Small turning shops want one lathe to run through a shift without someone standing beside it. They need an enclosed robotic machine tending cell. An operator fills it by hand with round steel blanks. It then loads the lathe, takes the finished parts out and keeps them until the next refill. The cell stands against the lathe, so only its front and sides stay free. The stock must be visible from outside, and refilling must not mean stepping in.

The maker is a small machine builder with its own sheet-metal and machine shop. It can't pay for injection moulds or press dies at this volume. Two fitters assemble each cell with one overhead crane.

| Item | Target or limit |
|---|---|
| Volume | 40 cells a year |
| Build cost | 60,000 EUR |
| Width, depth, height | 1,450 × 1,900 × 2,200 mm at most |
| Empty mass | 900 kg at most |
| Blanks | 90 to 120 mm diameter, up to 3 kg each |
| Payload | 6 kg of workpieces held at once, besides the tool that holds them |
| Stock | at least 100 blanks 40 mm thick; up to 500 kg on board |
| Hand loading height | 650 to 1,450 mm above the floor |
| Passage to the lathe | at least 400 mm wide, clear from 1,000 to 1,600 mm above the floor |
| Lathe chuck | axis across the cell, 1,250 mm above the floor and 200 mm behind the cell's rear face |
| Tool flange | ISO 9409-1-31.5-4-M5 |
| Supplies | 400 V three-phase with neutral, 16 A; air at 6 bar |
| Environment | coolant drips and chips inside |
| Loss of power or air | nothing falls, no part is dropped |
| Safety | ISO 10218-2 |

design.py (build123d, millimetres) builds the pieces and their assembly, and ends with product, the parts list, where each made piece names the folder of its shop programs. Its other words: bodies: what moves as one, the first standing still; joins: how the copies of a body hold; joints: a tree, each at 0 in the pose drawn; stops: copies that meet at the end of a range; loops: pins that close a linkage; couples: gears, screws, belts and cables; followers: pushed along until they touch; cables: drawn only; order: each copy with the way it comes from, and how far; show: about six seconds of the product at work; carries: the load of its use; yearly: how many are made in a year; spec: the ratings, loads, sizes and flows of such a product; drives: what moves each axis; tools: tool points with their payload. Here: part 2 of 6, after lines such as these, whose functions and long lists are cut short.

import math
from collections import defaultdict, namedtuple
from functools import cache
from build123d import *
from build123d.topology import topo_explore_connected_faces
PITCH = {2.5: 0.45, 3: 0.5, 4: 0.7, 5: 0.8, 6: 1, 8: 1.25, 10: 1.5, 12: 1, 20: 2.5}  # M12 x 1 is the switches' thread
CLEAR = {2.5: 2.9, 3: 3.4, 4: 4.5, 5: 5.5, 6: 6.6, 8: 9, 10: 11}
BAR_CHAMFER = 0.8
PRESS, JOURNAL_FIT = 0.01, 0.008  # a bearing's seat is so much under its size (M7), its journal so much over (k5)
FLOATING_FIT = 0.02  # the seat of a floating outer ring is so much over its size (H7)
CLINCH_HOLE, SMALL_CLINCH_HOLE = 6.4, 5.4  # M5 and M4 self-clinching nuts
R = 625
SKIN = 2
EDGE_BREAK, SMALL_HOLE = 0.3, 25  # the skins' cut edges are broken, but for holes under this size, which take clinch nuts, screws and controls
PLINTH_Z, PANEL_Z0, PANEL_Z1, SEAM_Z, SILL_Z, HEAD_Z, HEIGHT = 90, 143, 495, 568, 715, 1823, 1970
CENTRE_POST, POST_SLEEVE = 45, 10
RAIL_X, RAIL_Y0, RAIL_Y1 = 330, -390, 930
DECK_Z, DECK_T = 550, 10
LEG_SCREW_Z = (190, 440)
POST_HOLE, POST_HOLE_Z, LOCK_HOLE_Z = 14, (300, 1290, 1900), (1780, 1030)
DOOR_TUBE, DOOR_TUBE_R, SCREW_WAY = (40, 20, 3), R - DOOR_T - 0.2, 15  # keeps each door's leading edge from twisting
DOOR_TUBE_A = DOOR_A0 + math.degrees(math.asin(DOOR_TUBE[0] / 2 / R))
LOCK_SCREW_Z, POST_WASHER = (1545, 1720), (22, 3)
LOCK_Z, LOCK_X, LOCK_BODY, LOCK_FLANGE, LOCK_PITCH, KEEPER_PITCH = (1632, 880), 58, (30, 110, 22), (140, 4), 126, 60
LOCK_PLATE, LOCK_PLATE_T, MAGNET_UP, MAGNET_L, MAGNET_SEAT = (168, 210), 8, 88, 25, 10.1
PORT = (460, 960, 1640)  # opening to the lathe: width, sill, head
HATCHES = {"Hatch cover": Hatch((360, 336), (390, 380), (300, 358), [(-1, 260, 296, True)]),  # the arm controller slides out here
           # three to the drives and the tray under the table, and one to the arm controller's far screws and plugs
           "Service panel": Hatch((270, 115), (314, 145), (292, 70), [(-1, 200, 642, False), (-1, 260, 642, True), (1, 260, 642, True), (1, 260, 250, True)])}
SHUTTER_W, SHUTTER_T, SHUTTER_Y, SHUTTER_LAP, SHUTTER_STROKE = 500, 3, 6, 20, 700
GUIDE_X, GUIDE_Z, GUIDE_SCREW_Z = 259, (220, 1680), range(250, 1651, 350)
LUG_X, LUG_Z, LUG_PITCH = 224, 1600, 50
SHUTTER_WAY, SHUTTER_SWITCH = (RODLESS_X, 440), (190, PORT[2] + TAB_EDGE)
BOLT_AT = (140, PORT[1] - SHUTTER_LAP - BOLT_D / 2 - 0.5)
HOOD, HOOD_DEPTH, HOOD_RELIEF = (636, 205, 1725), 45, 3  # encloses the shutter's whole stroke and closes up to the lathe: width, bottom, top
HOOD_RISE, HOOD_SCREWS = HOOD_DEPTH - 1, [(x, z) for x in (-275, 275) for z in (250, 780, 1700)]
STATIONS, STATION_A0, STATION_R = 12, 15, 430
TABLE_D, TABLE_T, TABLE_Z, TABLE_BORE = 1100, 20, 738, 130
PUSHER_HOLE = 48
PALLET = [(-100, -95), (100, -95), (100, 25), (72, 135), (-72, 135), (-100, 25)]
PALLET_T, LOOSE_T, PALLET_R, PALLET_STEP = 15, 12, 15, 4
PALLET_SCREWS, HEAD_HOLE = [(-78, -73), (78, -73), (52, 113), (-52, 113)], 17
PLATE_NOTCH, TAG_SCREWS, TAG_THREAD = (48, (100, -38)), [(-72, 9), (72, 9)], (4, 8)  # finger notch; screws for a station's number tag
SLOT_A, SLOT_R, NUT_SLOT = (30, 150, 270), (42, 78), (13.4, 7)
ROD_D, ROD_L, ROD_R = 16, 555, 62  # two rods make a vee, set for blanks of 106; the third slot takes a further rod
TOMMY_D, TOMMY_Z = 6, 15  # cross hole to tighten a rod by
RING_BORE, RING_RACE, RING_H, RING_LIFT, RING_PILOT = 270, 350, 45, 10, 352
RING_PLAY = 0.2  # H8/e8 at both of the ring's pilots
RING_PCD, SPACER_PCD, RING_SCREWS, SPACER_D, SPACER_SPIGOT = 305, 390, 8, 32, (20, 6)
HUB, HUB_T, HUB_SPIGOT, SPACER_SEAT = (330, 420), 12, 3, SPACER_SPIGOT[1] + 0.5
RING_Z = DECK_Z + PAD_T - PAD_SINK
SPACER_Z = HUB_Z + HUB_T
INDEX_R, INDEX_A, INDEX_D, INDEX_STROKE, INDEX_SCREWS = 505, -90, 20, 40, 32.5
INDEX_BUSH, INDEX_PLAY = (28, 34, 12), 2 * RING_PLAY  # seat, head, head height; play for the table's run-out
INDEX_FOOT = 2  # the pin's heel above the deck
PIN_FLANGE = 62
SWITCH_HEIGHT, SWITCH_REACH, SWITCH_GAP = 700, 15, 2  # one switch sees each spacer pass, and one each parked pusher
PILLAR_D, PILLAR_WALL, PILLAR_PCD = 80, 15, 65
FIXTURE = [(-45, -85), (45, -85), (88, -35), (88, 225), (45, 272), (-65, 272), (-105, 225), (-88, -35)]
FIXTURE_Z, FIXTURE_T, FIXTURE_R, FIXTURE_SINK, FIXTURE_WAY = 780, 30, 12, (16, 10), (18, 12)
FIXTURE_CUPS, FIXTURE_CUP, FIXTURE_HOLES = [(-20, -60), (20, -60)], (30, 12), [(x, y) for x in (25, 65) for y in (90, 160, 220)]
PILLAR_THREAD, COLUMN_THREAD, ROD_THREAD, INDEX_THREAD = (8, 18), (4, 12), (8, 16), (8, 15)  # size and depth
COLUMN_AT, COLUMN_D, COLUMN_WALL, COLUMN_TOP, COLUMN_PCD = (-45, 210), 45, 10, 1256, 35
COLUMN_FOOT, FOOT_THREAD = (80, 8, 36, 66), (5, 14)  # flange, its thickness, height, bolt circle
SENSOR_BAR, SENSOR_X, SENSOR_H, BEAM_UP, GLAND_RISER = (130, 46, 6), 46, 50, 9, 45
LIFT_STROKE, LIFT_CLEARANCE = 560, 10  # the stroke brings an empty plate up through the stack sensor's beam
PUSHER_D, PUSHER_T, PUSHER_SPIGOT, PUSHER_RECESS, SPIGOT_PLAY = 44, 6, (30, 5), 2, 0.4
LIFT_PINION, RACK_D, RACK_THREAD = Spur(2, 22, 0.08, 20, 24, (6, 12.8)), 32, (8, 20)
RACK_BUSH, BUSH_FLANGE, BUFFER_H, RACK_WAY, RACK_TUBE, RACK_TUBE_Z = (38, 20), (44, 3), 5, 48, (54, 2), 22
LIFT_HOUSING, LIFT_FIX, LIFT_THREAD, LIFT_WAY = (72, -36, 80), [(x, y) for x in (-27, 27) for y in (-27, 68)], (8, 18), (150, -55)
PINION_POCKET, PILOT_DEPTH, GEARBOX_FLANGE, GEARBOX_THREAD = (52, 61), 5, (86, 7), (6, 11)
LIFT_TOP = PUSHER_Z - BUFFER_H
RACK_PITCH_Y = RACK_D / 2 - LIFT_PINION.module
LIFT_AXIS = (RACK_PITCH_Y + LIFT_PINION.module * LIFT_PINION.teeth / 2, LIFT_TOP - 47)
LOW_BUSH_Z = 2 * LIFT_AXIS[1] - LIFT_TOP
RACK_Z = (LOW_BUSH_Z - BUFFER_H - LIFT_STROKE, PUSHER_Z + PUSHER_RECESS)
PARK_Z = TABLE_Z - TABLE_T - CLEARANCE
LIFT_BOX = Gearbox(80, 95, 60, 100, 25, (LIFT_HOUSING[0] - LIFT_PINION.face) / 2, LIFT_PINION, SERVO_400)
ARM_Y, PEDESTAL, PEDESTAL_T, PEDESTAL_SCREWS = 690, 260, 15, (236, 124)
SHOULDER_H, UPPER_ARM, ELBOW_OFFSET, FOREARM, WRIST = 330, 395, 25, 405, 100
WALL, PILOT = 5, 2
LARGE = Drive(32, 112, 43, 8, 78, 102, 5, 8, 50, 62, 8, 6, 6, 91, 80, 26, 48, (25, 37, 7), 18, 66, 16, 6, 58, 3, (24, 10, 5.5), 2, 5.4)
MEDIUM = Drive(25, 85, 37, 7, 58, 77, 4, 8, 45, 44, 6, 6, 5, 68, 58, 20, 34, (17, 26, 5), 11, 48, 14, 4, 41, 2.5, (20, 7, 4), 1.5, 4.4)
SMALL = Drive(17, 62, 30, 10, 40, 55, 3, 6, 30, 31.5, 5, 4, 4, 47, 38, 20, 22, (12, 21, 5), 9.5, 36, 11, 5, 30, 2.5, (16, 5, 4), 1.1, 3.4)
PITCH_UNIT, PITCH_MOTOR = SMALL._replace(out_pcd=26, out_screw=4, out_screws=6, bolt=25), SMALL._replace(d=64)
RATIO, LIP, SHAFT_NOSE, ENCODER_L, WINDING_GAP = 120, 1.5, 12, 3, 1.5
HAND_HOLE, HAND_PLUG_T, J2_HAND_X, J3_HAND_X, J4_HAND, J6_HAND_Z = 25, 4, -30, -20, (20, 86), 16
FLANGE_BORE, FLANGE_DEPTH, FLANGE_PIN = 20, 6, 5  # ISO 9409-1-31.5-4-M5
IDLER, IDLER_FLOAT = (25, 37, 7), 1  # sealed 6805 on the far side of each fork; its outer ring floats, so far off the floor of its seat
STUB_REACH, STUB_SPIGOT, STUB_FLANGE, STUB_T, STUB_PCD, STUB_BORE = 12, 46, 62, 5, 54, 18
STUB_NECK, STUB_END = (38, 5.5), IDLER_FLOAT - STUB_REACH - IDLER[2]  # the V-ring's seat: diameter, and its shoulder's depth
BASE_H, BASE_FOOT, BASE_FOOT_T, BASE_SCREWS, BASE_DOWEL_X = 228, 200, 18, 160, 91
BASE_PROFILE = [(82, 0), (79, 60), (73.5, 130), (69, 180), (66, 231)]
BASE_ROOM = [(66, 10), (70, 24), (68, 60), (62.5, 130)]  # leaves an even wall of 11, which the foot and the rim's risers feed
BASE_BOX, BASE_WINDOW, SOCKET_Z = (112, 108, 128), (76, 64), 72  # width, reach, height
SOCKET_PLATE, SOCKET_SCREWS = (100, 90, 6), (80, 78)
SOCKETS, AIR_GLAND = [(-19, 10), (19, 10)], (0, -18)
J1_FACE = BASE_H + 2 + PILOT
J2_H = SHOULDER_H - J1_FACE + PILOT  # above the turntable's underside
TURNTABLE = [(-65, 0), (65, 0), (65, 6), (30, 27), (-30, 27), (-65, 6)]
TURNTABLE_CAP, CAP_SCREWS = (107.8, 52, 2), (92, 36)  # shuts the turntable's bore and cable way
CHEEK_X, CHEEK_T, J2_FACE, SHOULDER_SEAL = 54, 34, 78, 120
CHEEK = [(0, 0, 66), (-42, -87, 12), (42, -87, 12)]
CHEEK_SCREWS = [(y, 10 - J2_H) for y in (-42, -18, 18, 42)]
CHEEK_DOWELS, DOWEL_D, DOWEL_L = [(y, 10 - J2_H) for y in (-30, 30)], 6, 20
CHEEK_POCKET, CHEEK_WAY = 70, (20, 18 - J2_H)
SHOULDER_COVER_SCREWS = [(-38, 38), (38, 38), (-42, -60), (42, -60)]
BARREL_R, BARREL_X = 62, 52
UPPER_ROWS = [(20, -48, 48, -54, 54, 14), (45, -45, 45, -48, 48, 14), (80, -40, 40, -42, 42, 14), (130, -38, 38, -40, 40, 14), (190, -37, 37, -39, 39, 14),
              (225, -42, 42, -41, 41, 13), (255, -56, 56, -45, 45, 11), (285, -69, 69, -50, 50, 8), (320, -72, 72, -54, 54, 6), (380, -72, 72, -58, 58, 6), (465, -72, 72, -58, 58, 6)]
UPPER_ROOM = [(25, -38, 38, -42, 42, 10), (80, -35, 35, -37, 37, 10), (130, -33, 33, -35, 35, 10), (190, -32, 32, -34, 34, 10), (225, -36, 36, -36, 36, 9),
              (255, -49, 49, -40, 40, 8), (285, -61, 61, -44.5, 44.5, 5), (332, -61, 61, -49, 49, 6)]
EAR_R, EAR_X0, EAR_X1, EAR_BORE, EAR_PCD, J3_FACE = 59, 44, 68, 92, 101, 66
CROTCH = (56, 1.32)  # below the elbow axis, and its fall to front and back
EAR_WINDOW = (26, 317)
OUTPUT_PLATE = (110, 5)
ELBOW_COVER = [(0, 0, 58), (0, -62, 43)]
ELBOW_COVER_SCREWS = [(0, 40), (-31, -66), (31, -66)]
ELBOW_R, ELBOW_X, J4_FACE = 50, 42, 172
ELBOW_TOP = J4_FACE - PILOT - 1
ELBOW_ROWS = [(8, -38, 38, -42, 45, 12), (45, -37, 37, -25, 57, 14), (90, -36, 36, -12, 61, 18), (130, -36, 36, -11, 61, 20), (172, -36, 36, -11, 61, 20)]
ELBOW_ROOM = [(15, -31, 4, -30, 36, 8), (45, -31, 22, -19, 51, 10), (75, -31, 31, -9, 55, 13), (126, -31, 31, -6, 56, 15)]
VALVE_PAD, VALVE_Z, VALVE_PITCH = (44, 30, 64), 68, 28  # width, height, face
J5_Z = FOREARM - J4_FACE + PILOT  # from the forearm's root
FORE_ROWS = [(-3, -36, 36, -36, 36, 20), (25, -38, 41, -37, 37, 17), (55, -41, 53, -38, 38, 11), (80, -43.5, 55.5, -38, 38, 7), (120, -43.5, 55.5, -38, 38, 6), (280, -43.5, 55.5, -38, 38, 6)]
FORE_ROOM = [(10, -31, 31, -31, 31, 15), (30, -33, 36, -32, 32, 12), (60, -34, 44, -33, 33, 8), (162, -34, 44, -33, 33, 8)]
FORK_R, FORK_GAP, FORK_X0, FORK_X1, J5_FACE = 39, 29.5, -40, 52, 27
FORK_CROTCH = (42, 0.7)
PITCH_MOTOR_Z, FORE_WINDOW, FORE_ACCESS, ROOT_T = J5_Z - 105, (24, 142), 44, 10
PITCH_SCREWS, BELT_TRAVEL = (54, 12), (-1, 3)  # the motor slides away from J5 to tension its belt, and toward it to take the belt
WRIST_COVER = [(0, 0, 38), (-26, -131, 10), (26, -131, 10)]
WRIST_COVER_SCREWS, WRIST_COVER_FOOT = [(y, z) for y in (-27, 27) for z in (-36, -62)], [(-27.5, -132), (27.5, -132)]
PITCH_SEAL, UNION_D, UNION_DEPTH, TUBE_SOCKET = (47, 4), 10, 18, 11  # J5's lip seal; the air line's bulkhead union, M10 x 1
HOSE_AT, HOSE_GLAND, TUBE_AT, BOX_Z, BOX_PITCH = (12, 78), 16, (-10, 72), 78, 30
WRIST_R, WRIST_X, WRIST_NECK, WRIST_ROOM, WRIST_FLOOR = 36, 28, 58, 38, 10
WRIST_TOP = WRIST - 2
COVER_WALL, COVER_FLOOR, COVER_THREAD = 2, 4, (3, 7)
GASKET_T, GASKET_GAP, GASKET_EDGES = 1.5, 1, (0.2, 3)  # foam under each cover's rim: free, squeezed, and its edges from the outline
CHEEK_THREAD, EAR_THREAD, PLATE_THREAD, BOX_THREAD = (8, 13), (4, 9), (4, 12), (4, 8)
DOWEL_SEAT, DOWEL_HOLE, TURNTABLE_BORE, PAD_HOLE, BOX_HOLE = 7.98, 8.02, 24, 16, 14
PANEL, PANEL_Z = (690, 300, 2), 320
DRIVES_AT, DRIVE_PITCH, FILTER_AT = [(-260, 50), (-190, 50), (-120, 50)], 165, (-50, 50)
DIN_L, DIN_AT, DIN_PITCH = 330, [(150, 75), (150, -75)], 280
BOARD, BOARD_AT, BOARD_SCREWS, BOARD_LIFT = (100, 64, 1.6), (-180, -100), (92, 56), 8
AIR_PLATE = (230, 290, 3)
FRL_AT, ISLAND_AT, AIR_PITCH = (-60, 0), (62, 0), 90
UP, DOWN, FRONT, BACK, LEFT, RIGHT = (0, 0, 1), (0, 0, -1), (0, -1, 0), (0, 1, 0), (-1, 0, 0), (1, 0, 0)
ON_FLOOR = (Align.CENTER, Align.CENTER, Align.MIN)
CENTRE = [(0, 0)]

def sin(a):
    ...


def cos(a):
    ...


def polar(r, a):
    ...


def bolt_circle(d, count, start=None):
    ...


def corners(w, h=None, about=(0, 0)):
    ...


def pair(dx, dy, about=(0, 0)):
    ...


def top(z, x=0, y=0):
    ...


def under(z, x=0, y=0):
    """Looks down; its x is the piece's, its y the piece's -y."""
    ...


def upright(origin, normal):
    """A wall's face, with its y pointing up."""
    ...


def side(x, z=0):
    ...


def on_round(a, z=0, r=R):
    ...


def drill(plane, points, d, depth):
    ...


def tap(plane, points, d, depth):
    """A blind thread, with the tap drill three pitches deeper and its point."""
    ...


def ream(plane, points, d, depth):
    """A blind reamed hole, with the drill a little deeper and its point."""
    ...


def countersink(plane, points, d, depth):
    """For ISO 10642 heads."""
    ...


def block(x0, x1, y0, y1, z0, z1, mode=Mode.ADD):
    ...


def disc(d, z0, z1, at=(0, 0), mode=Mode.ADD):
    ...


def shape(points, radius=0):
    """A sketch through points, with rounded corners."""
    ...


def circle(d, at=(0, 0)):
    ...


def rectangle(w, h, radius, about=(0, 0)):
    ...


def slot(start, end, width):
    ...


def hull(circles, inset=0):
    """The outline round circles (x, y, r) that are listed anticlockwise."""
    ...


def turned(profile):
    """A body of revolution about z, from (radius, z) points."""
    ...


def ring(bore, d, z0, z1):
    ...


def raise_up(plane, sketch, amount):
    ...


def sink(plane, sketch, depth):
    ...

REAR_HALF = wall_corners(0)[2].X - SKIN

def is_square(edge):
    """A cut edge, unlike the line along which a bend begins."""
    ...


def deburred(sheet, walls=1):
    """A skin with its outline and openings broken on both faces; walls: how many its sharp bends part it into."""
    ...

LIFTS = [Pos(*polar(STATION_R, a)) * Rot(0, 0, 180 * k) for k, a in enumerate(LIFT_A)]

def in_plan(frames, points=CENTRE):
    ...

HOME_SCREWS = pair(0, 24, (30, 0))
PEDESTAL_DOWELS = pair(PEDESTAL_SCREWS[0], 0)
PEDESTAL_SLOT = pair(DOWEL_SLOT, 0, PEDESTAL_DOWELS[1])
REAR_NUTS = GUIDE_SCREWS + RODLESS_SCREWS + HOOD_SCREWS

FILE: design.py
def make_rear_wall():
    """Seen from behind."""
    face, (width, z0, z1) = top(SKIN), PORT
    with BuildPart() as part:
        block(-REAR_HALF, REAR_HALF, PLINTH_Z, HEIGHT, 0, SKIN)
        sink(face, rectangle(width, z1 - z0, 15, (0, (z0 + z1) / 2)), SKIN)
        drill(face, REAR_NUTS, CLINCH_HOLE, SKIN)
        drill(face, [(-SHUTTER_WAY[0], SHUTTER_WAY[1])], POST_HOLE, SKIN)
        drill(face, [(-x, z) for x, z in (SHUTTER_SWITCH, BOLT_AT)], 13, SKIN)
    return deburred(part.part)


def hatch_plate(name):
    with BuildPart() as part:
        extrude(rectangle(*HATCHES[name].cover, 6), SKIN)
        drill(top(SKIN), corners(*HATCHES[name].screws), CLEAR[5], SKIN)
    return part.part


def make_hatch_cover():
    """Its slots let the bay's air out."""
    with BuildPart() as part:
        add(hatch_plate("Hatch cover"))
        with BuildSketch():
            with GridLocations(110, 30, 3, 7):
                SlotOverall(90, 8)
        extrude(amount=SKIN, mode=Mode.SUBTRACT)
    return deburred(part.part)


def make_service_panel():
    return deburred(hatch_plate("Service panel"))


def make_shutter():
    _, z0, z1 = PORT
    with BuildPart() as part:
        extrude(rectangle(SHUTTER_W, z1 - z0 + 2 * SHUTTER_LAP, 5, (0, (z0 + z1) / 2)), SHUTTER_T)
        drill(top(SHUTTER_T), pair(0, LUG_PITCH, (-LUG_X, LUG_Z)), CLEAR[5], SHUTTER_T)
    return part.part


GUIDE_SECTION = [(-7, 0), (19, 0), (19, SHUTTER_Y - 0.3), (8, SHUTTER_Y - 0.3), (8, SHUTTER_Y + SHUTTER_T + 0.3), (19, SHUTTER_Y + SHUTTER_T + 0.3), (19, 14), (-7, 14)]


def make_shutter_guide():
    with BuildPart() as part:
        extrude(shape(GUIDE_SECTION), GUIDE_Z[1] - GUIDE_Z[0])
        drill(upright((0, 0, -GUIDE_Z[0]), FRONT), [(0, z) for z in GUIDE_SCREW_Z], CLEAR[5], 14)
    return part.part


def hood_face():
    """The flat between the hood's bends."""
    (width, z0, z1), (opening, sill, head) = HOOD, PORT
    with BuildSketch() as sketch:
        add(rectangle(width - 4 * SKIN, z1 - z0 - 4 * SKIN, 0, (0, (z0 + z1) / 2)))
        add(rectangle(opening, head - sill, 15, (0, (sill + head) / 2)), mode=Mode.SUBTRACT)
        with Locations(*HOOD_SCREWS):
            Circle(CLEAR[5] / 2, mode=Mode.SUBTRACT)
    return sketch.sketch


def hood_flange(length):
    """A bend and its leg, along z, with the edges of its rim and its ends broken."""
    with BuildPart() as part:
        with BuildSketch():
            with BuildLine():
                RadiusArc((0, 0), (2 * SKIN, 2 * SKIN), -2 * SKIN)
                Polyline((2 * SKIN, 2 * SKIN), (2 * SKIN, HOOD_RISE), (SKIN, HOOD_RISE), (SKIN, 2 * SKIN))
                RadiusArc((SKIN, 2 * SKIN), (0, SKIN), SKIN)
                Line((0, SKIN), (0, 0))
            make_face()
        extrude(amount=length)
        chamfer([edge for edge in part.edges() if edge.center().X > 0.1 and abs(edge.length - SKIN) > 0.1 and is_square(edge)], EDGE_BREAK)
    return part.part


def make_shutter_hood():
    """Its outer face lies on z = 0."""
    width, z0, z1 = HOOD
    x, low, high = width / 2 - 2 * SKIN, z0 + 2 * SKIN, z1 - 2 * SKIN
    long_flange, short_flange = (hood_flange(span - 2 * HOOD_RELIEF) for span in (high - low, 2 * x))
    with BuildPart() as part:
        extrude(hood_face(), SKIN)
        chamfer([edge for face in part.faces().filter_by(Plane.XY) for edge in face.inner_wires().sort_by(SortBy.LENGTH)[-1].edges()], EDGE_BREAK)
        with Locations(upright((x, high - HOOD_RELIEF, 0), FRONT), upright((-x, low + HOOD_RELIEF, 0), BACK)):
            add(long_flange)
        with Locations(upright((HOOD_RELIEF - x, high, 0), RIGHT), upright((x - HOOD_RELIEF, low, 0), LEFT)):
            add(short_flange)
    return part.part


LOCK_SCREWS, POST_SCREWS = corners(2 * LOCK_X, LOCK_PITCH), [(0, z - LOCK_Z[0]) for z in LOCK_SCREW_Z]
DOOR_TUBE_INSIDE = DOOR_TUBE_R - DOOR_TUBE[1]
LOCK_PLATES = [upright((0, CENTRE_POST - R + LOCK_PLATE_T, z), FRONT) for z in LOCK_Z]
MAGNET_FACES = [on_round(hand * DOOR_TUBE_A, LOCK_Z[1] + MAGNET_UP, DOOR_TUBE_INSIDE - 0.1) for hand in (1, -1)]
MAGNET_SEATS = [Plane(LOCK_PLATES[1].location.inverse() * face.location) for face in MAGNET_FACES]


def lock_plate():
    """The locks stand through its windows."""
    with BuildPart() as part:
        extrude(rectangle(*LOCK_PLATE, 6), LOCK_PLATE_T)
        for at in pair(2 * LOCK_X, 0):
            sink(top(LOCK_PLATE_T), rectangle(LOCK_BODY[0] + 1, LOCK_BODY[1] + 1, 3, at), LOCK_PLATE_T)
        drill(top(LOCK_PLATE_T), LOCK_SCREWS, 5, LOCK_PLATE_T)
    return part.part


def make_lock_plate():
    with BuildPart() as part:
        add(lock_plate())
        drill(top(LOCK_PLATE_T), POST_SCREWS, 6, LOCK_PLATE_T)
    return part.part


def make_lower_lock_plate():
    """Its magnets stand square to the doors."""
    with BuildPart() as part:
        add(lock_plate())
        for seat in MAGNET_SEATS:
            drill(seat, CENTRE, MAGNET_SEAT, 2 * MAGNET_L)
    return part.part


PANEL_SCREWS = [(x, z - PANEL_Z) for x in (-RAIL_X, RAIL_X) for z in LEG_SCREW_Z]
PANEL_NUTS = [p for at in DRIVES_AT + [FILTER_AT] for p in pair(0, DRIVE_PITCH, at)] + [p for at in DIN_AT for p in pair(DIN_PITCH, 0, at)]
AIR_NUTS = pair(0, AIR_PITCH, FRL_AT) + pair(0, AIR_PITCH, ISLAND_AT)


def make_electrical_plate():
    w, h, t = PANEL
    with BuildPart() as part:
        extrude(rectangle(w, h, 5), t)
        drill(top(t), PANEL_SCREWS, CLEAR[6], t)
        drill(top(t), PANEL_NUTS, SMALL_CLINCH_HOLE, t)
        drill(top(t), corners(*BOARD_SCREWS, BOARD_AT), 4.2, t)
    return part.part


def make_air_plate():
    w, h, t = AIR_PLATE
    with BuildPart() as part:
        extrude(rectangle(w, h, 5), t)
        drill(top(t), [(0, z - PANEL_Z) for z in LEG_SCREW_Z], CLEAR[6], t)
        drill(top(t), AIR_NUTS, SMALL_CLINCH_HOLE, t)
    return part.part


def make_brake_board():
    """Switches the holding brakes of carousel and lifts; its supply comes through both safety contactors."""
    w, h, t = BOARD
    with BuildPart() as part:
        extrude(rectangle(w, h, 2), t)
        drill(top(t), corners(*BOARD_SCREWS), 3.2, t)
    return part.part


# ================================================================ carousel
STATION_ANGLES = [STATION_A0 + 360 * k / STATIONS for k in range(STATIONS)]
INDEX_ANGLES = [360 * k / STATIONS for k in range(STATIONS)]


def station(a):
    return Rot(0, 0, a) * Pos(0, -STATION_R, 0)


def make_table():
    face = top(TABLE_T)
    with BuildPart() as part:
        Cylinder(TABLE_D / 2, TABLE_T, align=ON_FLOOR)
        Hole(TABLE_BORE / 2)
        drill(face, bolt_circle(SPACER_PCD, RING_SCREWS), CLEAR[10], TABLE_T)
        drill(under(0), bolt_circle(SPACER_PCD, RING_SCREWS), SPACER_SPIGOT[0], SPACER_SEAT)
        drill(face, [polar(STATION_R, a) for a in STATION_ANGLES], PUSHER_HOLE, TABLE_T)
        drill(face, [polar(INDEX_R, a) for a in INDEX_ANGLES], INDEX_BUSH[0], TABLE_T)
        drill(face, [tuple((station(a) * Pos(*p)).position)[:2] for a in STATION_ANGLES for p in PALLET_SCREWS], 8, TABLE_T)
    return part.part


SLOT_ENDS = [[(r * cos(a), r * sin(a)) for r in SLOT_R] for a in SLOT_A]


def rod_slots(width):
    return Sketch([slot(*ends, width).face() for ends in SLOT_ENDS])


PALLET_FRONT = upright((0, PALLET[0][1] + PALLET_STEP, 0), FRONT)


def make_pallet():
    with BuildPart() as part:
        with BuildSketch():
            add(shape(PALLET, PALLET_R))
            offset(amount=-PALLET_STEP)
        extrude(amount=PALLET_T)
        Hole(PUSHER_HOLE / 2)
        sink(top(PALLET_T), rod_slots(CLEAR[8]), PALLET_T)
        sink(top(NUT_SLOT[1]), rod_slots(NUT_SLOT[0]), NUT_SLOT[1])  # keeps the rod's bolt from turning
        drill(top(PALLET_T), PALLET_SCREWS, CLEAR[8], PALLET_T)
        tap(PALLET_FRONT, TAG_SCREWS, *TAG_THREAD)
    return part.part


PLATE_SEAT = (PUSHER_SPIGOT[0] + SPIGOT_PLAY, PUSHER_SPIGOT[1] + 0.5)


def make_loose_plate():
    with BuildPart() as part:
        extrude(shape(PALLET, PALLET_R) - circle(*PLATE_NOTCH), LOOSE_T)
        sink(top(LOOSE_T), rod_slots(ROD_D + 1), LOOSE_T)
        drill(top(LOOSE_T), PALLET_SCREWS, HEAD_HOLE, LOOSE_T)
        drill(under(0), CENTRE, *PLATE_SEAT)  # the pusher's spigot keeps the lifted plate centred
    return part.part


def bar(d, length, bore=0):
    r, c = d / 2, BAR_CHAMFER
    return turned([(bore / 2, 0), (r - c, 0), (r, c), (r, length - c), (r - c, length), (bore / 2, length)])


def tapped_bar(d, length, thread, depth, both=False):
    with BuildPart() as part:
        add(bar(d, length))
        for end in [under(0), top(length)][:1 + both]:
            tap(end, CENTRE, thread, depth)
    return part.part


TOMMY_FACE = side(ROD_D / 2, ROD_L - TOMMY_Z)


def make_guide_rod():
    with BuildPart() as part:
        add(tapped_bar(ROD_D, ROD_L, *ROD_THREAD))
        drill(TOMMY_FACE, CENTRE, TOMMY_D, ROD_D)
    return part.part


SPACER_L = TABLE_Z - TABLE_T - SPACER_Z


def spacer_profile():
    """From the bore at the lower end to the lower edge of the outside."""
    r, spigot, length = SPACER_D / 2, SPACER_SPIGOT[0] / 2 - 0.02, SPACER_SPIGOT[1]
    return [(CLEAR[10] / 2, -length), (spigot - BAR_CHAMFER, -length), (spigot, BAR_CHAMFER - length), (spigot, 0), (r, 0)]


def make_table_spacer():
    """Its spigots carry the slewing ring's axis from the hub to the table."""
    low = spacer_profile()
    return turned(low + [(r, SPACER_L - z) for r, z in low[::-1]])


def make_table_hub():
    """Its spigot sits in the slewing ring's centring bore."""
    with BuildPart() as part:
        add(ring(*HUB, HUB_SPIGOT, HUB_SPIGOT + HUB_T))
        add(ring(HUB[0], RING_PILOT - RING_PLAY, 0, HUB_SPIGOT))
        drill(top(HUB_SPIGOT + HUB_T), bolt_circle(SPACER_PCD, RING_SCREWS), SPACER_SPIGOT[0], HUB_T)
    return part.part


def gear(module, teeth, backlash):
    """Involute teeth of 20 degrees, one centred on +x."""
    pitch = module * teeth / 2
    base, tip, root = pitch * cos(20), pitch + module, pitch - 1.25 * module

    def involute(r):
        a = math.acos(min(base / r, 1))
        return math.tan(a) - a

    def flank_point(r, k, hand, aside=0):
        a = 2 * math.pi * k / teeth + hand * ((math.pi * module / 2 - backlash) / (2 * pitch) + involute(pitch) - involute(r) + aside / r)
        return Vector(r * math.cos(a), r * math.sin(a))

    start, edges, fillet_r = max(base, root), [], 0.45 * module
    radii = (start, (start + tip) / 2, tip)
    for k in range(teeth):
        rising, falling = ([flank_point(r, k, hand) for r in radii] for hand in (-1, 1))
        edges += [Edge.make_three_point_arc(*rising), Edge.make_line(rising[2], falling[2]), Edge.make_three_point_arc(*falling[::-1])]
        gap = [falling[0], flank_point(start, k + 1, -1)]
        if base > root + fillet_r:
            down, up = ([flank_point(root + fillet_r * u, *at, fillet_r * v) for u, v in ((1, 0), (0.3, 0.3), (0, 1))] for at in ((k, 1), (k + 1, -1)))
            edges += [Edge.make_three_point_arc(*down), Edge.make_three_point_arc(*up)]
            gap = [gap[0], down[0], down[2], up[2], up[0], gap[1]]
        edges += [Edge.make_line(p, q) for p, q in zip(gap[::2], gap[1::2])]
    return Face(Wire(edges))


def make_pinion(spur):
    width, depth = spur.key  # DIN 6885 keyway
    with BuildPart() as part:
        extrude(gear(*spur[:3]), spur.face, dir=UP)
        Hole(spur.bore / 2)
        block(0, depth, -width / 2, width / 2, 0, spur.face, Mode.SUBTRACT)
    return part.part


def index_bush_profile(stock=0):
    seat, head, height = INDEX_BUSH
    bore, outer = (INDEX_D + INDEX_PLAY) / 2, (seat + 0.06) / 2
    return [(bore + 1.5, -TABLE_T), (outer - 1, -TABLE_T), (outer + stock, 1 + stock - TABLE_T), (outer + stock, 0), (head / 2, 0), (head / 2, height - 2), (head / 2 - 2, height),
            (bore - stock, height), (bore - stock, 1.5 + stock - TABLE_T)]


def make_index_bush():
    return turned(index_bush_profile())


INDEX_L = PARK_Z - DECK_Z - INDEX_FOOT


def index_pin_profile(stock=0):
    r = (INDEX_D - 0.04) / 2
    return [(0, 0), (r - 1, 0), (r + stock, 1 + stock), (r + stock, INDEX_L - 7.5 - 3 * stock), (r - 2.5, INDEX_L), (0, INDEX_L)]


def make_index_pin():
    with BuildPart() as part:
        add(turned(index_pin_profile()))
        tap(under(0), CENTRE, *INDEX_THREAD)
    return part.part


PIN_GUIDE_L = PARK_Z - RING_Z
PIN_GUIDE = [(INDEX_D / 2, 0), (PIN_FLANGE / 2, 0), (PIN_FLANGE / 2, 10), (17, 10), (17, PIN_GUIDE_L - 1), (16, PIN_GUIDE_L), (INDEX_D / 2, PIN_GUIDE_L)]


def make_pin_guide():
    with BuildPart() as part:
        add(turned(PIN_GUIDE))
        drill(top(10), corners(INDEX_SCREWS), CLEAR[6], 10)
    return part.part


HOME_BRACKET = (44, 3, 45, SWITCH_HEIGHT - DECK_Z + 9)  # width, thickness, foot, height


def make_home_bracket():
    width, t, foot, height = HOME_BRACKET
    with BuildPart() as part:
        with BuildSketch(Plane.XZ) as section:
            Polygon((0, 0), (foot, 0), (foot, t), (t, t), (t, height), (0, height), align=None)
            for point, radius in (((t, t), t), ((0, 0), 2 * t)):
                fillet(section.vertices().sort_by_distance(Vector(point))[0], radius)
        extrude(amount=width / 2, both=True)
        drill(top(t), HOME_SCREWS, CLEAR[5], t)
        drill(side(t), [(0, SWITCH_HEIGHT - DECK_Z)], 8, t)
    return part.part


def tapped_tube(d, wall, length, pcd, count, thread, depth, both):
    with BuildPart() as part:
        add(ring(d - 2 * wall, d, 0, length))
        for end in [top(length), under(0)][:1 + both]:
            tap(end, bolt_circle(pcd, count), thread, depth)
    return part.part


def make_centre_pillar():
    return tapped_tube(PILLAR_D, PILLAR_WALL, FIXTURE_Z - DECK_Z, PILLAR_PCD, 4, *PILLAR_THREAD, True)

def make_centre_plate():
    face = top(FIXTURE_T)
    with BuildPart() as part:
        extrude(shape(FIXTURE, FIXTURE_R), FIXTURE_T)
        drill(face, bolt_circle(PILLAR_PCD, 4), CLEAR[8], FIXTURE_T)
        drill(face, bolt_circle(PILLAR_PCD, 4), *FIXTURE_SINK)
        tap(top(FIXTURE_T, *COLUMN_AT), bolt_circle(COLUMN_FOOT[3], 4), *FOOT_THREAD)
        drill(face, [COLUMN_AT], POST_HOLE, FIXTURE_T)
        drill(face, FIXTURE_CUPS, *FIXTURE_CUP)
        tap(face, FIXTURE_HOLES, *FOOT_THREAD)  # for a turn-over nest or gauge
        sink(top(FIXTURE_WAY[1]), slot((0, 0), COLUMN_AT, FIXTURE_WAY[0]), FIXTURE_WAY[1])  # cable way
    return part.part


def column_foot_profile():
    flange, t, height, _ = COLUMN_FOOT
    r = COLUMN_D / 2 + 0.05
    return [(10, 0), (flange / 2, 0), (flange / 2, t), (r + 5.5, t), (r + 3, height), (r + 0.5, height), (r, height - 0.5), (r, t), (10, t)]


def make_column_foot():
    with BuildPart() as part:
        add(turned(column_foot_profile()))
        drill(top(COLUMN_FOOT[1]), bolt_circle(COLUMN_FOOT[3], 4), CLEAR[5], COLUMN_FOOT[1])
    return part.part


COLUMN_Z = FIXTURE_Z + FIXTURE_T + COLUMN_FOOT[1]


def make_sensor_column():
    return tapped_tube(COLUMN_D, COLUMN_WALL, COLUMN_TOP - COLUMN_Z, COLUMN_PCD, 4, *COLUMN_THREAD, False)


# Each sensor looks at the stack on its lift
SENSORS = [Pos(x, 0, 0) * Rot(0, 0, -round(math.degrees(math.atan2(u - COLUMN_AT[0] - x, v - COLUMN_AT[1])))) for x, (u, v) in zip((SENSOR_X, -SENSOR_X), in_plan(LIFTS))]
SENSOR_SCREWS = pair(24, 0)


def make_sensor_bar():
    w, h, t = SENSOR_BAR
    with BuildPart() as part:
        extrude(rectangle(w, h, 8), t)
        Hole(6)  # M12 x 1.5
        drill(top(t), bolt_circle(COLUMN_PCD, 4) + in_plan(SENSORS, SENSOR_SCREWS), CLEAR[4], t)
    return part.part


# ================================================================ stack lift
LIFT_H = LIFT_TOP - DECK_Z
LIFT_DRIVE_FACE = upright((LIFT_HOUSING[0] / 2, LIFT_AXIS[0], LIFT_AXIS[1] - DECK_Z), RIGHT)
LIFT_BOX_SCREWS = bolt_circle(LIFT_BOX.pcd, 4)


def span(size, radius):
    width, y0, y1 = size
    return rectangle(width, y1 - y0, radius, (0, (y0 + y1) / 2))


def make_lift_housing():
    """One bore holds a flanged bush above the pinion and one below it."""
    with BuildPart() as part:
        extrude(span(LIFT_HOUSING, 0), LIFT_H)
        Hole((RACK_BUSH[0] - PRESS) / 2)
        drill(under(0), CENTRE, RACK_WAY, LOW_BUSH_Z - DECK_Z + BUSH_FLANGE[1])
        drill(top(LIFT_H), CENTRE, BUSH_FLANGE[0] + 1, BUSH_FLANGE[1])
        drill(LIFT_DRIVE_FACE, CENTRE, *PINION_POCKET)
        drill(LIFT_DRIVE_FACE, CENTRE, LIFT_BOX.pilot + 0.04, PILOT_DEPTH)
        tap(LIFT_DRIVE_FACE, LIFT_BOX_SCREWS, *GEARBOX_THREAD)
        tap(under(0), [(x, -y) for x, y in LIFT_FIX], *LIFT_THREAD)
    return part.part


RACK_L, TOOTH_PITCH = RACK_Z[1] - RACK_Z[0], math.pi * LIFT_PINION.module
RACK_GAPS = [LIFT_AXIS[1] - RACK_Z[0] - k * TOOTH_PITCH for k in range(-3, math.ceil(LIFT_STROKE / TOOTH_PITCH) + 3)]


def make_lift_rack():
    """Its teeth point to +y."""
    module, slope = LIFT_PINION.module, math.tan(math.radians(20))
    flank = [(RACK_PITCH_Y + h, (TOOTH_PITCH / 2 + LIFT_PINION.backlash) / 2 + h * slope) for h in (-1.25 * module, 1.25 * module)]
    with BuildPart() as part:
        add(tapped_bar(RACK_D, RACK_L, *RACK_THREAD, both=True))
        with BuildSketch(Plane.YZ):
            with Locations(*[(0, z) for z in RACK_GAPS]):
                add(shape(flank + [(y, -z) for y, z in flank[::-1]]))
        extrude(amount=RACK_D / 2, both=True, mode=Mode.SUBTRACT)
    return part.part


def pusher_profile():
    (d, height), r, recess = PUSHER_SPIGOT, PUSHER_D / 2, RACK_D / 2 + 0.03
    return [(0, PUSHER_RECESS), (recess, PUSHER_RECESS), (recess, 0), (r, 0), (r, PUSHER_T), (d / 2, PUSHER_T), (d / 2, PUSHER_T + 1), (d / 2 + 1 - height, PUSHER_T + height), (0, PUSHER_T + height)]


def make_pusher():
    """Its cone finds the seat under a loose plate."""
    height = PUSHER_T + PUSHER_SPIGOT[1]
    with BuildPart() as part:
        add(turned(pusher_profile()))
        countersink(top(height), CENTRE, 8, height)
    return part.part


# ================================================================ arm: links
def eased(rows, step=16):
    """Rows at even steps, on curves that pass through the given ones and never overshoot them."""
    rates = [[(v - u) / (b[0] - a[0]) for u, v in zip(a, b)] for a, b in zip(rows, rows[1:])]
    slopes = [rates[0], *([2 * p * q / (p + q) if p * q > 0 else 0 for p, q in zip(a, b)] for a, b in zip(rates, rates[1:])), rates[-1]]
    count, out = max(round((rows[-1][0] - rows[0][0]) / step), 6), []
    for i in range(count + 1):
        z = rows[0][0] + (rows[-1][0] - rows[0][0]) * i / count
        k = max(j for j in range(len(rows) - 1) if rows[j][0] <= z)
        h = rows[k + 1][0] - rows[k][0]
        t = (z - rows[k][0]) / h
        out.append([(1 + 2 * t) * (1 - t) ** 2 * a + t * (1 - t) ** 2 * h * p + t * t * (3 - 2 * t) * b + t * t * (t - 1) * h * q for a, b, p, q in zip(rows[k], rows[k + 1], slopes[k], slopes[k + 1])])
    return out


DRAFT = math.tan(math.radians(1.5))


def link_section(z, x0, x1, y0, y1, radius, pull):
    """A rounded box whose sides lean in from the parting line."""
    if pull == "y":
        points = [(x1, 0), (x1 - DRAFT * y1, y1), (x0 + DRAFT * y1, y1), (x0, 0), (x0 - DRAFT * y0, y0), (x1 + DRAFT * y0, y0)]
    else:
        points = [(0, y0), (x1, y0 + DRAFT * x1), (x1, y1 - DRAFT * x1), (0, y1), (x0, y1 + DRAFT * x0), (x0, y0 - DRAFT * x0)]
    points = [Vector(x, y, z) for x, y in points]
    edges, here = [], points[0]
    for k in range(1, 7):
        corner = points[k % 6]
        if k % 3 == 0:
            edges.append(Edge.make_line(here, corner))
            here = corner
            continue
        back, on = (points[k - 1] - corner).normalized(), (points[(k + 1) % 6] - corner).normalized()
        reach = radius / math.tan(math.acos(back.dot(on)) / 2)
        edges += [Edge.make_line(here, corner + back * reach), Edge.make_tangent_arc(corner + back * reach, -back, corner + on * reach)]
        here = corner + on * reach
    return Wire(edges)


def link_body(rows, pull):
    return Solid.make_loft([link_section(*row, pull) for row in eased(rows)])


def across(profile, z=0):
    """A body of revolution about a joint's axis, from (radius, x) points."""
    return Solid(turned(profile).solid().wrapped).moved(upright((0, 0, z), RIGHT).location)


def crown(z, radius):
    """All that lies beyond a fork's round end."""
    with BuildPart() as part:
        block(-100, 100, -100, 100, z, z + 100)
        drill(side(100, z), CENTRE, 2 * radius, 200)
    return part.part


def fork_gap(z, half, crotch, grow=0):
    """The room between two ears, over a ridge that falls to front and back; its sides have 1 degree of draft."""
    depth, fall = crotch
    ridge = z - depth - grow * math.hypot(1, fall)
    with BuildPart() as part:
        extrude(upright((-100, 0, 0), RIGHT) * shape([(0, ridge), (70, ridge - 70 * fall), (70, z + 90), (-70, z + 90), (-70, ridge - 70 * fall)]), 200, dir=RIGHT)
        near, far = half + grow, half + grow + 80 * math.tan(math.radians(1.1))
        extrude(shape([(near, 0), (far, 80), (-far, 80), (-near, 0), (-far, -80), (far, -80)]), z + 100, dir=UP, mode=Mode.INTERSECT)
    return part.part


def seat_thread(drive):
    return drive.bolt - drive.length + drive.nose - drive.flange + 2 * PITCH[drive.screw]


def seat_bore(drive):
    return drive.d + (0.1 if drive is LARGE else 0.04)


def drive_seat(plane, drive, depth, through):
    """The bore for a drive cartridge, with a lead-in, and the threads in its shoulder."""
    r = seat_bore(drive) / 2
    add(plane.location * turned([(0, 0), (r + 0.5, 0), (r, -0.5), (r, -depth), (0, -depth)]), mode=Mode.SUBTRACT)
    drill(plane, CENTRE, drive.can + 1, depth + through)
    tap(plane.offset(-depth), bolt_circle(drive.pcd, drive.screws), drive.screw, seat_thread(drive))


def idler_seat(plane, through):
    r, width = (IDLER[1] + FLOATING_FIT) / 2, IDLER[2]
    add(plane.location * turned([(0, 0), (r + 0.5, 0), (r, -0.5), (r, -width), (IDLER[1] / 2 - 1.5, -width), (IDLER[1] / 2 - 1.5, -through), (0, -through)]), mode=Mode.SUBTRACT)


def stub_seat(plane, through):
    drill(plane, CENTRE, STUB_SPIGOT, through)
    drill(plane, bolt_circle(STUB_PCD, 4), 3, through)


def shoulder_of(drive, face):
    """Where a cartridge's flange lands, if its output lies at face."""
    return face - drive.length - drive.flange


RING_L = 16  # the threaded ring behind each cartridge's flange
J1_SEAT, J2_SEAT, J3_SEAT, J4_SEAT, J6_SEAT = (shoulder_of(*at) for at in ((LARGE, J1_FACE), (LARGE, J2_FACE), (MEDIUM, J3_FACE), (SMALL, J4_FACE), (SMALL, WRIST)))


# Hand holes to the leads of J2, J3, J4 and J6: the face of each, and how far down its plug sits
HAND_HOLES = {"upper arm": [(upright((J2_HAND_X, BARREL_R, 0), BACK), 1.5)], "wrist": [(upright((0, WRIST_R, J6_HAND_Z), BACK), 2.5)],
              "elbow": [(upright((J3_HAND_X, ELBOW_R, 0), BACK), 2.2), (upright((ELBOW_ROWS[2][1], *J4_HAND), LEFT), 0.4)]}
HAND_DEPTH = {"upper arm": 12, "elbow": 12, "wrist": WRIST_R - 12}


def hand_holes(link):
    for face, _ in HAND_HOLES[link]:
        drill(face.offset(1), CENTRE, HAND_HOLE, HAND_DEPTH[link] + 1)


@cache
def arm_base_skin():
    width, reach, height = BASE_BOX
    with BuildPart() as part:
        with BuildSketch(Plane.XZ):
            with BuildLine():
                Spline(*BASE_PROFILE)
                Polyline(BASE_PROFILE[-1], (0, BASE_PROFILE[-1][1]), (0, 0), BASE_PROFILE[0])
            make_face()
        revolve(axis=Axis.Z)
        loft([top(z) * rectangle(width - 2 * DRAFT * z, reach - 2 * DRAFT * z, 8, (0, reach / 2 + 30)) for z in (0, height)])  # it ends in the core's print
        loft([top(z) * rectangle(BASE_FOOT - 2 * DRAFT * z, BASE_FOOT - 2 * DRAFT * z, 20) for z in (0, BASE_FOOT_T)])
    return part.part


@cache
def arm_base_room():
    width, reach, height = BASE_BOX
    low = J1_SEAT - RING_L
    with BuildPart() as part:
        add(turned([(0, -4), (66, -4), *BASE_ROOM, (60, low - 8), (LARGE.can / 2 - 2, low), (0, low)]))
        raise_up(top(24), rectangle(width - 20, reach - 30, 6, (0, (reach + 10) / 2)), height - 32)
    return part.part


def make_arm_base():
    reach = BASE_BOX[1]
    back = upright((0, reach, SOCKET_Z), BACK)
    with BuildPart() as part:
        add(arm_base_skin())
        add(arm_base_room(), mode=Mode.SUBTRACT)
        block(-120, 120, -120, 120, BASE_H, BASE_H + 10, Mode.SUBTRACT)
        block(-120, 120, reach, reach + 40, 0, BASE_H, Mode.SUBTRACT)
        drive_seat(top(BASE_H), LARGE, BASE_H - J1_SEAT, RING_L + 2)
        drill(top(BASE_FOOT_T), corners(BASE_SCREWS), CLEAR[10], BASE_FOOT_T)
        drill(top(BASE_FOOT_T), pair(2 * BASE_DOWEL_X, 0), DOWEL_HOLE, BASE_FOOT_T)
        sink(back, rectangle(*BASE_WINDOW, 9), 12)
        drill(back, corners(*SOCKET_SCREWS), *PLATE_THREAD)
    return part.part


def make_pedestal():
    face = top(PEDESTAL_T)
    with BuildPart() as part:
        extrude(rectangle(PEDESTAL, PEDESTAL, 15), PEDESTAL_T)
        drill(face, corners(*PEDESTAL_SCREWS), CLEAR[10], PEDESTAL_T)
        drill(face, PEDESTAL_DOWELS[:1], DOWEL_HOLE, PEDESTAL_T)
        sink(face, slot(*PEDESTAL_SLOT, DOWEL_HOLE), PEDESTAL_T)
        drill(face, corners(BASE_SCREWS), 10, PEDESTAL_T)
        drill(face, pair(0, 2 * BASE_DOWEL_X), DOWEL_SEAT, PEDESTAL_T)
    return part.part


def make_socket_plate():
    w, h, t = SOCKET_PLATE
    with BuildPart() as part:
        extrude(rectangle(w, h, 5), t)
        drill(top(t), corners(*SOCKET_SCREWS), CLEAR[4], t)
        drill(top(t), SOCKETS, 20, t)  # M20 x 1.5
        drill(top(t), [AIR_GLAND], 12, t)  # M12 x 1.5
    return part.part


def output_holes(drive):
    return bolt_circle(drive.out_pcd, drive.out_screws)


TURNTABLE_H, WEB = TURNTABLE[3][1], 10


def make_turntable():
    face = top(TURNTABLE_H)
    with BuildPart() as part:
        extrude(Plane.YZ * shape(TURNTABLE), CHEEK_X, both=True)
        drill(under(0), CENTRE, LARGE.out_d + 0.04, PILOT)
        drill(face, output_holes(LARGE), CLEAR[8], TURNTABLE_H)
        drill(face, output_holes(LARGE), 14, TURNTABLE_H - PILOT - WEB)
        drill(face, CENTRE, TURNTABLE_BORE, TURNTABLE_H)
        sink(face, slot((0, 0), (-CHEEK_X - 10, 0), CHEEK_WAY[0]), TURNTABLE_H - PILOT - WEB)  # cable way
        for x in (-CHEEK_X, CHEEK_X):
            tap(side(x, J2_H), CHEEK_SCREWS, *CHEEK_THREAD)
        ream(side(CHEEK_X, J2_H), CHEEK_DOWELS, DOWEL_D - 0.02, DOWEL_L / 2 + 1)  # the shoulder's torque
        tap(face, corners(*CAP_SCREWS), *COVER_THREAD)
    return part.part


def make_turntable_cap():
    """Bedded in flange sealant, as are the cheeks."""
    w, h, t = TURNTABLE_CAP
    with BuildPart() as part:
        extrude(rectangle(w, h, 1), t)
        drill(top(t), corners(*CAP_SCREWS), CLEAR[3], t)
    return part.part


def cheek():
    """Its inner face lies on z = 0, the shoulder's axis at the origin."""
    with BuildPart() as part:
        extrude(hull(CHEEK), CHEEK_T)
        drill(top(CHEEK_T), CHEEK_SCREWS, CLEAR[8], CHEEK_T)
        tap(top(CHEEK_T), SHOULDER_COVER_SCREWS, *COVER_THREAD)
    return part.part


def make_drive_cheek():
    with BuildPart() as part:
        add(cheek())
        drill(under(0), CENTRE, SHOULDER_SEAL, J2_FACE - CHEEK_X - PILOT)
        drill(under(0), CENTRE, LARGE.out_d + 0.04, J2_FACE - CHEEK_X)
        drill(top(CHEEK_T), output_holes(LARGE), CLEAR[8], CHEEK_T)
        ream(under(0), [(x, -y) for x, y in CHEEK_DOWELS], DOWEL_D + 0.02, DOWEL_L / 2 + 1)
    return part.part


STUB_FLOOR = BARREL_X + STUB_REACH - CHEEK_X


def make_idler_cheek():
    width, way = CHEEK_WAY
    with BuildPart() as part:
        add(cheek())
        drill(top(CHEEK_T), CENTRE, CHEEK_POCKET, CHEEK_T - STUB_FLOOR)
        sink(top(CHEEK_T), slot((0, 0), (0, way), width), CHEEK_T - STUB_FLOOR)  # cable way
        drill(top(CHEEK_T), [(0, way)], width, CHEEK_T)
        stub_seat(top(STUB_FLOOR), STUB_FLOOR)
    return part.part


@cache
def upper_arm_skin():
    with BuildPart() as part:
        add(link_body(UPPER_ROWS, "y"))
        add([crown(UPPER_ARM, EAR_R), fork_gap(UPPER_ARM, EAR_X0, CROTCH)], mode=Mode.SUBTRACT)
        add(across([(0, -BARREL_X - 5), (BARREL_R, -BARREL_X - 5), (BARREL_R, BARREL_X + 5), (0, BARREL_X + 5)]))
    return part.part


@cache
def upper_arm_room():
    inner, low = BARREL_R - WALL - 1, J2_SEAT - RING_L
    floor = IDLER[2] + LIP - BARREL_X
    with BuildPart() as part:
        add(link_body(UPPER_ROOM, "y"))
        add([fork_gap(UPPER_ARM, EAR_X0, CROTCH, WALL), across([(0, low - 1), (BARREL_R + 2, low - 1), (BARREL_R + 2, 60), (0, 60)])], mode=Mode.SUBTRACT)
        add(across([(0, floor), (inner - 4, floor), (inner, floor + 4), (inner, low - 4), (inner - 4, low), (0, low)]))
        for hand in (-1, 1):
            raise_up(side(hand * 55, EAR_WINDOW[1]), circle(EAR_WINDOW[0]), 25)
    return part.part


def make_upper_arm():
    near, far = side(EAR_X1, UPPER_ARM), side(-EAR_X1, UPPER_ARM)
    pocket = EAR_X1 - ELBOW_X - STUB_REACH
    with BuildPart() as part:
        add(upper_arm_skin())
        add(upper_arm_room(), mode=Mode.SUBTRACT)
        for hand in (-1, 1):
            sink(side(hand * (BARREL_X + 10)), rectangle(150, 150, 0), 10)
            sink(side(hand * (EAR_X1 + 10), UPPER_ARM - 40), rectangle(150, 240, 0), 10)
        drive_seat(side(BARREL_X), LARGE, BARREL_X - J2_SEAT, RING_L + 2)
        idler_seat(side(-BARREL_X), 12)
        drill(near, CENTRE, EAR_BORE, EAR_X1)
        tap(near, bolt_circle(EAR_PCD, 8), *EAR_THREAD)
        drill(far, CENTRE, CHEEK_POCKET, pocket)
        stub_seat(far.offset(-pocket), 12)
        tap(near, ELBOW_COVER_SCREWS[1:], *COVER_THREAD)
        tap(far, ELBOW_COVER_SCREWS, *COVER_THREAD)
        hand_holes("upper arm")
    return part.part


@cache
def elbow_skin():
    width, height, face = VALVE_PAD
    rim = ELBOW_X + 2.5
    with BuildPart() as part:
        add(link_body(ELBOW_ROWS, "x"))
        add(across([(0, -rim), (ELBOW_R - DRAFT * rim, -rim), (ELBOW_R, 0), (ELBOW_R - DRAFT * rim, rim), (0, rim)]))
        add(Solid.make_loft([upright((0, y, VALVE_Z), BACK) * shape([(0, -h), (w, DRAFT * w - h), (w, h - DRAFT * w), (0, h), (-w, h - DRAFT * w), (-w, DRAFT * w - h)]).wire()
                             for y, w, h in ((face - 14, width / 2 + 3, height / 2 + 3), (face + 2, width / 2, height / 2))]))
    return part.part


@cache
def elbow_room():
    inner, low = ELBOW_R - WALL - 1, J3_SEAT - RING_L
    floor = IDLER[2] + LIP - ELBOW_X
    with BuildPart() as part:
        add(link_body(ELBOW_ROOM, "x"))
        add(across([(0, low - 1), (ELBOW_R + 1, low - 1), (ELBOW_R + 1, 60), (0, 60)]), mode=Mode.SUBTRACT)
        add(across([(0, floor), (inner - 4, floor), (inner, floor + 4), (inner, low - 4), (inner - 4, low), (0, low)]))
    return part.part


def make_elbow():
    pad = upright((0, VALVE_PAD[2], VALVE_Z), BACK)
    with BuildPart() as part:
        add(elbow_skin())
        add(elbow_room(), mode=Mode.SUBTRACT)
        for face in (side(ELBOW_X), side(-ELBOW_X), top(ELBOW_TOP, 0, ELBOW_OFFSET), pad):
            sink(face.offset(10), rectangle(120, 120, 0), 10)
        drive_seat(side(ELBOW_X), MEDIUM, ELBOW_X - J3_SEAT, RING_L + 2)
        idler_seat(side(-ELBOW_X), 12)
        drive_seat(top(ELBOW_TOP, 0, ELBOW_OFFSET), SMALL, ELBOW_TOP - J4_SEAT, 14)
        tap(pad, pair(VALVE_PITCH, 0), *PLATE_THREAD)
        drill(pad, CENTRE, PAD_HOLE, 14)
        hand_holes("elbow")
    return part.part


@cache
def forearm_skin():
    with BuildPart() as part:
        add(link_body(FORE_ROWS, "y"))
        add([crown(J5_Z, FORK_R), fork_gap(J5_Z, FORK_GAP, FORK_CROTCH)], mode=Mode.SUBTRACT)
    return part.part


@cache
def forearm_room():
    with BuildPart() as part:
        add(link_body(FORE_ROOM, "y"))
        disc(FORE_ACCESS, FORE_ROOM[-1][0] - 5, J5_Z - FORK_CROTCH[0] + 3)  # the driver's way to the root's screws
        raise_up(side(-30, FORE_WINDOW[1]), circle(FORE_WINDOW[0]), 20)
    return part.part


PITCH_SEAT = J5_FACE + PITCH_UNIT.nose


def make_forearm():
    near, far = side(FORK_X1, J5_Z), side(FORK_X0, J5_Z)
    motor = side(FORK_X1, PITCH_MOTOR_Z)
    with BuildPart() as part:
        add(forearm_skin())
        add(forearm_room(), mode=Mode.SUBTRACT)
        for face in (near, far, under(0)):
            sink(face.offset(10), rectangle(100, 440, 0), 10)
        drill(under(0), CENTRE, SMALL.out_d + 0.04, PILOT)
        drill(under(0), CENTRE, FLANGE_BORE, ROOT_T)
        drill(under(0), output_holes(SMALL), CLEAR[SMALL.out_screw], ROOT_T)
        drill(near, CENTRE, SMALL.d + 0.04, FORK_X1 - PITCH_SEAT)
        drill(near.offset(PITCH_SEAT - FORK_X1), CENTRE, *PITCH_SEAL)
        drill(near, CENTRE, SMALL.out_d + 2, 30)
        drill(near, bolt_circle(SMALL.pcd, SMALL.screws), SMALL.screw, 30)
        sink(motor, slot(*[(0, z) for z in BELT_TRAVEL], SMALL.can + 0.1), 12)
        drill(motor, corners(*PITCH_SCREWS), SMALL.screw, 12)
        stub_seat(far, 13)
        for face in (near, far):
            tap(face, WRIST_COVER_SCREWS, *COVER_THREAD)
            drill(face, WRIST_COVER_FOOT, COVER_THREAD[0], 12)
        drill(side(FORK_X1), [HOSE_AT], HOSE_GLAND, 12)  # M16 x 1.5
        drill(side(FORK_X1), [TUBE_AT], UNION_D, 12)  # M10 x 1
        drill(side(FORK_X0), pair(BOX_PITCH, 0, (0, BOX_Z)), 4, 10)
        drill(side(FORK_X0), [(0, BOX_Z)], BOX_HOLE, 10)
    return part.part


def make_wrist():
    with BuildPart() as part:
        with BuildSketch(Plane.XZ):
            with BuildLine():
                RadiusArc((0, -WRIST_R), (WRIST_R, 0), -WRIST_R)
                Polyline((WRIST_R, 0), (WRIST_R, WRIST_TOP - 1.5), (WRIST_R - 1.5, WRIST_TOP), (0, WRIST_TOP), (0, -WRIST_R))
            make_face()
        revolve(axis=Axis.Z)
        for hand in (-1, 1):
            sink(side(hand * WRIST_R, WRIST_NECK - 50), rectangle(100, 100, 0), WRIST_R - WRIST_X)
        drive_seat(top(WRIST_TOP), SMALL, WRIST_TOP - J6_SEAT, WRIST_ROOM)
        drill(top(WRIST_TOP), CENTRE, SMALL.brake + 4, WRIST_TOP - WRIST_FLOOR)
        idler_seat(side(-WRIST_X), WRIST_X + J5_FACE - 6)
        drill(side(WRIST_X), CENTRE, SMALL.out_d + 0.04, WRIST_X - J5_FACE)
        drill(side(WRIST_X), output_holes(PITCH_UNIT), CLEAR[PITCH_UNIT.out_screw], 10)
        hand_holes("wrist")
    return part.part


def stub_profile():
    """Flange's seat on z = 0; the journal points to -z."""
    bore, journal, spigot, neck, depth = STUB_BORE / 2, (IDLER[0] + JOURNAL_FIT) / 2, STUB_SPIGOT / 2 - 0.02, STUB_NECK[0] / 2, STUB_NECK[1]
    shoulder = STUB_END + IDLER[2]
    return [(bore, STUB_END), (journal - 0.5, STUB_END), (journal, STUB_END + 0.5), (journal, shoulder), (14, shoulder), (14, shoulder + 1), (neck - 0.4, shoulder + 1), (neck, shoulder + 1.4),
            (neck, -depth), (spigot - 0.5, -depth), (spigot, 0.5 - depth), (spigot, 0), (STUB_FLANGE / 2, 0), (STUB_FLANGE / 2, STUB_T), (bore + 1.5, STUB_T), (bore, STUB_T - 1.5)]


# The wrist covers' upper screws go into the stub axle's flange and into the circular spline
STUB_LUG, SPLINE_LUGS, SPLINE_RISE = [(0, STUB_PCD / 2)], bolt_circle(SMALL.pcd, SMALL.screws, 0)[1:3], J5_FACE + PITCH_UNIT.length - FORK_X1


def make_stub_axle():
    with BuildPart() as part:
        add(turned(stub_profile()))
        drill(top(STUB_T), bolt_circle(STUB_PCD, 4), CLEAR[3], STUB_T)
        drill(top(STUB_T), STUB_LUG, COVER_THREAD[0], STUB_T)
    return part.part


def output_plate_profile():
    """Flange's seat on z = 0."""
    (d, t), face, spigot, pilot = OUTPUT_PLATE, J3_FACE - EAR_X1, EAR_BORE / 2 - 0.02, MEDIUM.out_d / 2 + 0.02
    return [(10, face), (pilot, face), (pilot, face - PILOT), (spigot - 0.5, face - PILOT), (spigot, face - PILOT + 0.5), (spigot, 0), (d / 2, 0), (d / 2, t), (10, t)]


def make_output_plate():
    face = top(OUTPUT_PLATE[1])
    with BuildPart() as part:
        add(turned(output_plate_profile()))
        drill(face, output_holes(MEDIUM), CLEAR[6], 10)
        drill(face, bolt_circle(EAR_PCD, 8), CLEAR[4], 10)
        drill(face, ELBOW_COVER_SCREWS[:1], 3, 10)
    return part.part


def cover(circles, height, edge, screws, floors=None):
    """A domed cover, with sunk screw bosses that land on z = 0 and so set its gasket's squeeze; floors: where each boss ends, if not on z = 0."""
    with BuildPart() as room:
        extrude(hull(circles, COVER_WALL), height - COVER_WALL)
        fillet(room.edges().group_by(Axis.Z)[-1], edge - COVER_WALL)
        for at, floor in zip(screws, floors or [0] * len(screws)):
            disc(9.5, floor, height, at, Mode.SUBTRACT)
    with BuildPart() as part:
        extrude(hull(circles), height)
        fillet(part.edges().group_by(Axis.Z)[-1], edge)
        add(room.part, mode=Mode.SUBTRACT)
        sink(top(GASKET_GAP), hull(circles, -1) - hull(circles, GASKET_EDGES[1] + 0.2), GASKET_GAP)
        for at, floor in zip(screws, floors or [0] * len(screws)):
            drill(top(height), [at], 6.4, height - floor - COVER_FLOOR)
            drill(top(height), [at], 3.5, height - floor)
    return part.part


def make_gasket(circles):
    """Closed-cell foam, self-adhesive on one side."""
    outside, inside = GASKET_EDGES
    with BuildPart() as part:
        extrude(hull(circles, outside) - hull(circles, inside), GASKET_T)
    return part.part


def make_shoulder_cover():
    return cover(CHEEK, 20, 10, SHOULDER_COVER_SCREWS)


def make_elbow_drive_cover():
    return cover(ELBOW_COVER, 15, 8, ELBOW_COVER_SCREWS, (OUTPUT_PLATE[1], 0, 0))


def make_elbow_cable_cover():
    return cover(ELBOW_COVER, 15, 8, ELBOW_COVER_SCREWS)


def wrist_cover(height, edge, lugs, rise):
    screws = WRIST_COVER_SCREWS + WRIST_COVER_FOOT
    return cover(WRIST_COVER, height, edge, screws + lugs, [0] * len(screws) + [rise] * len(lugs))


def make_wrist_belt_cover():
    return wrist_cover(20, 9, SPLINE_LUGS, SPLINE_RISE)


def make_wrist_cable_cover():
    return wrist_cover(14, 8, STUB_LUG, STUB_T)


# ================================================================ arm: drive cartridges
Stack = namedtuple("Stack", "wall stator can_end cap_end brake_end encoder_end driver_end")


def stack(drive):
    """Heights along a cartridge; the reducer stands on z = 0 and the motor hangs below."""
    wall = drive.bearing[2] + LIP
    can_end = -wall - LIP - drive.stack - WINDING_GAP - LIP
    cap_end = can_end - drive.bearing[2]
    brake_end = cap_end - drive.brake_l
    return Stack(-wall, -wall - LIP, can_end, cap_end, brake_end, brake_end - ENCODER_L, brake_end - ENCODER_L - drive.driver_l)


def cap_screws(drive):
    return bolt_circle((drive.can + drive.stator) / 2, 4)


def brake_screws(drive):
    return bolt_circle(drive.brake_pcd, 3, 90)
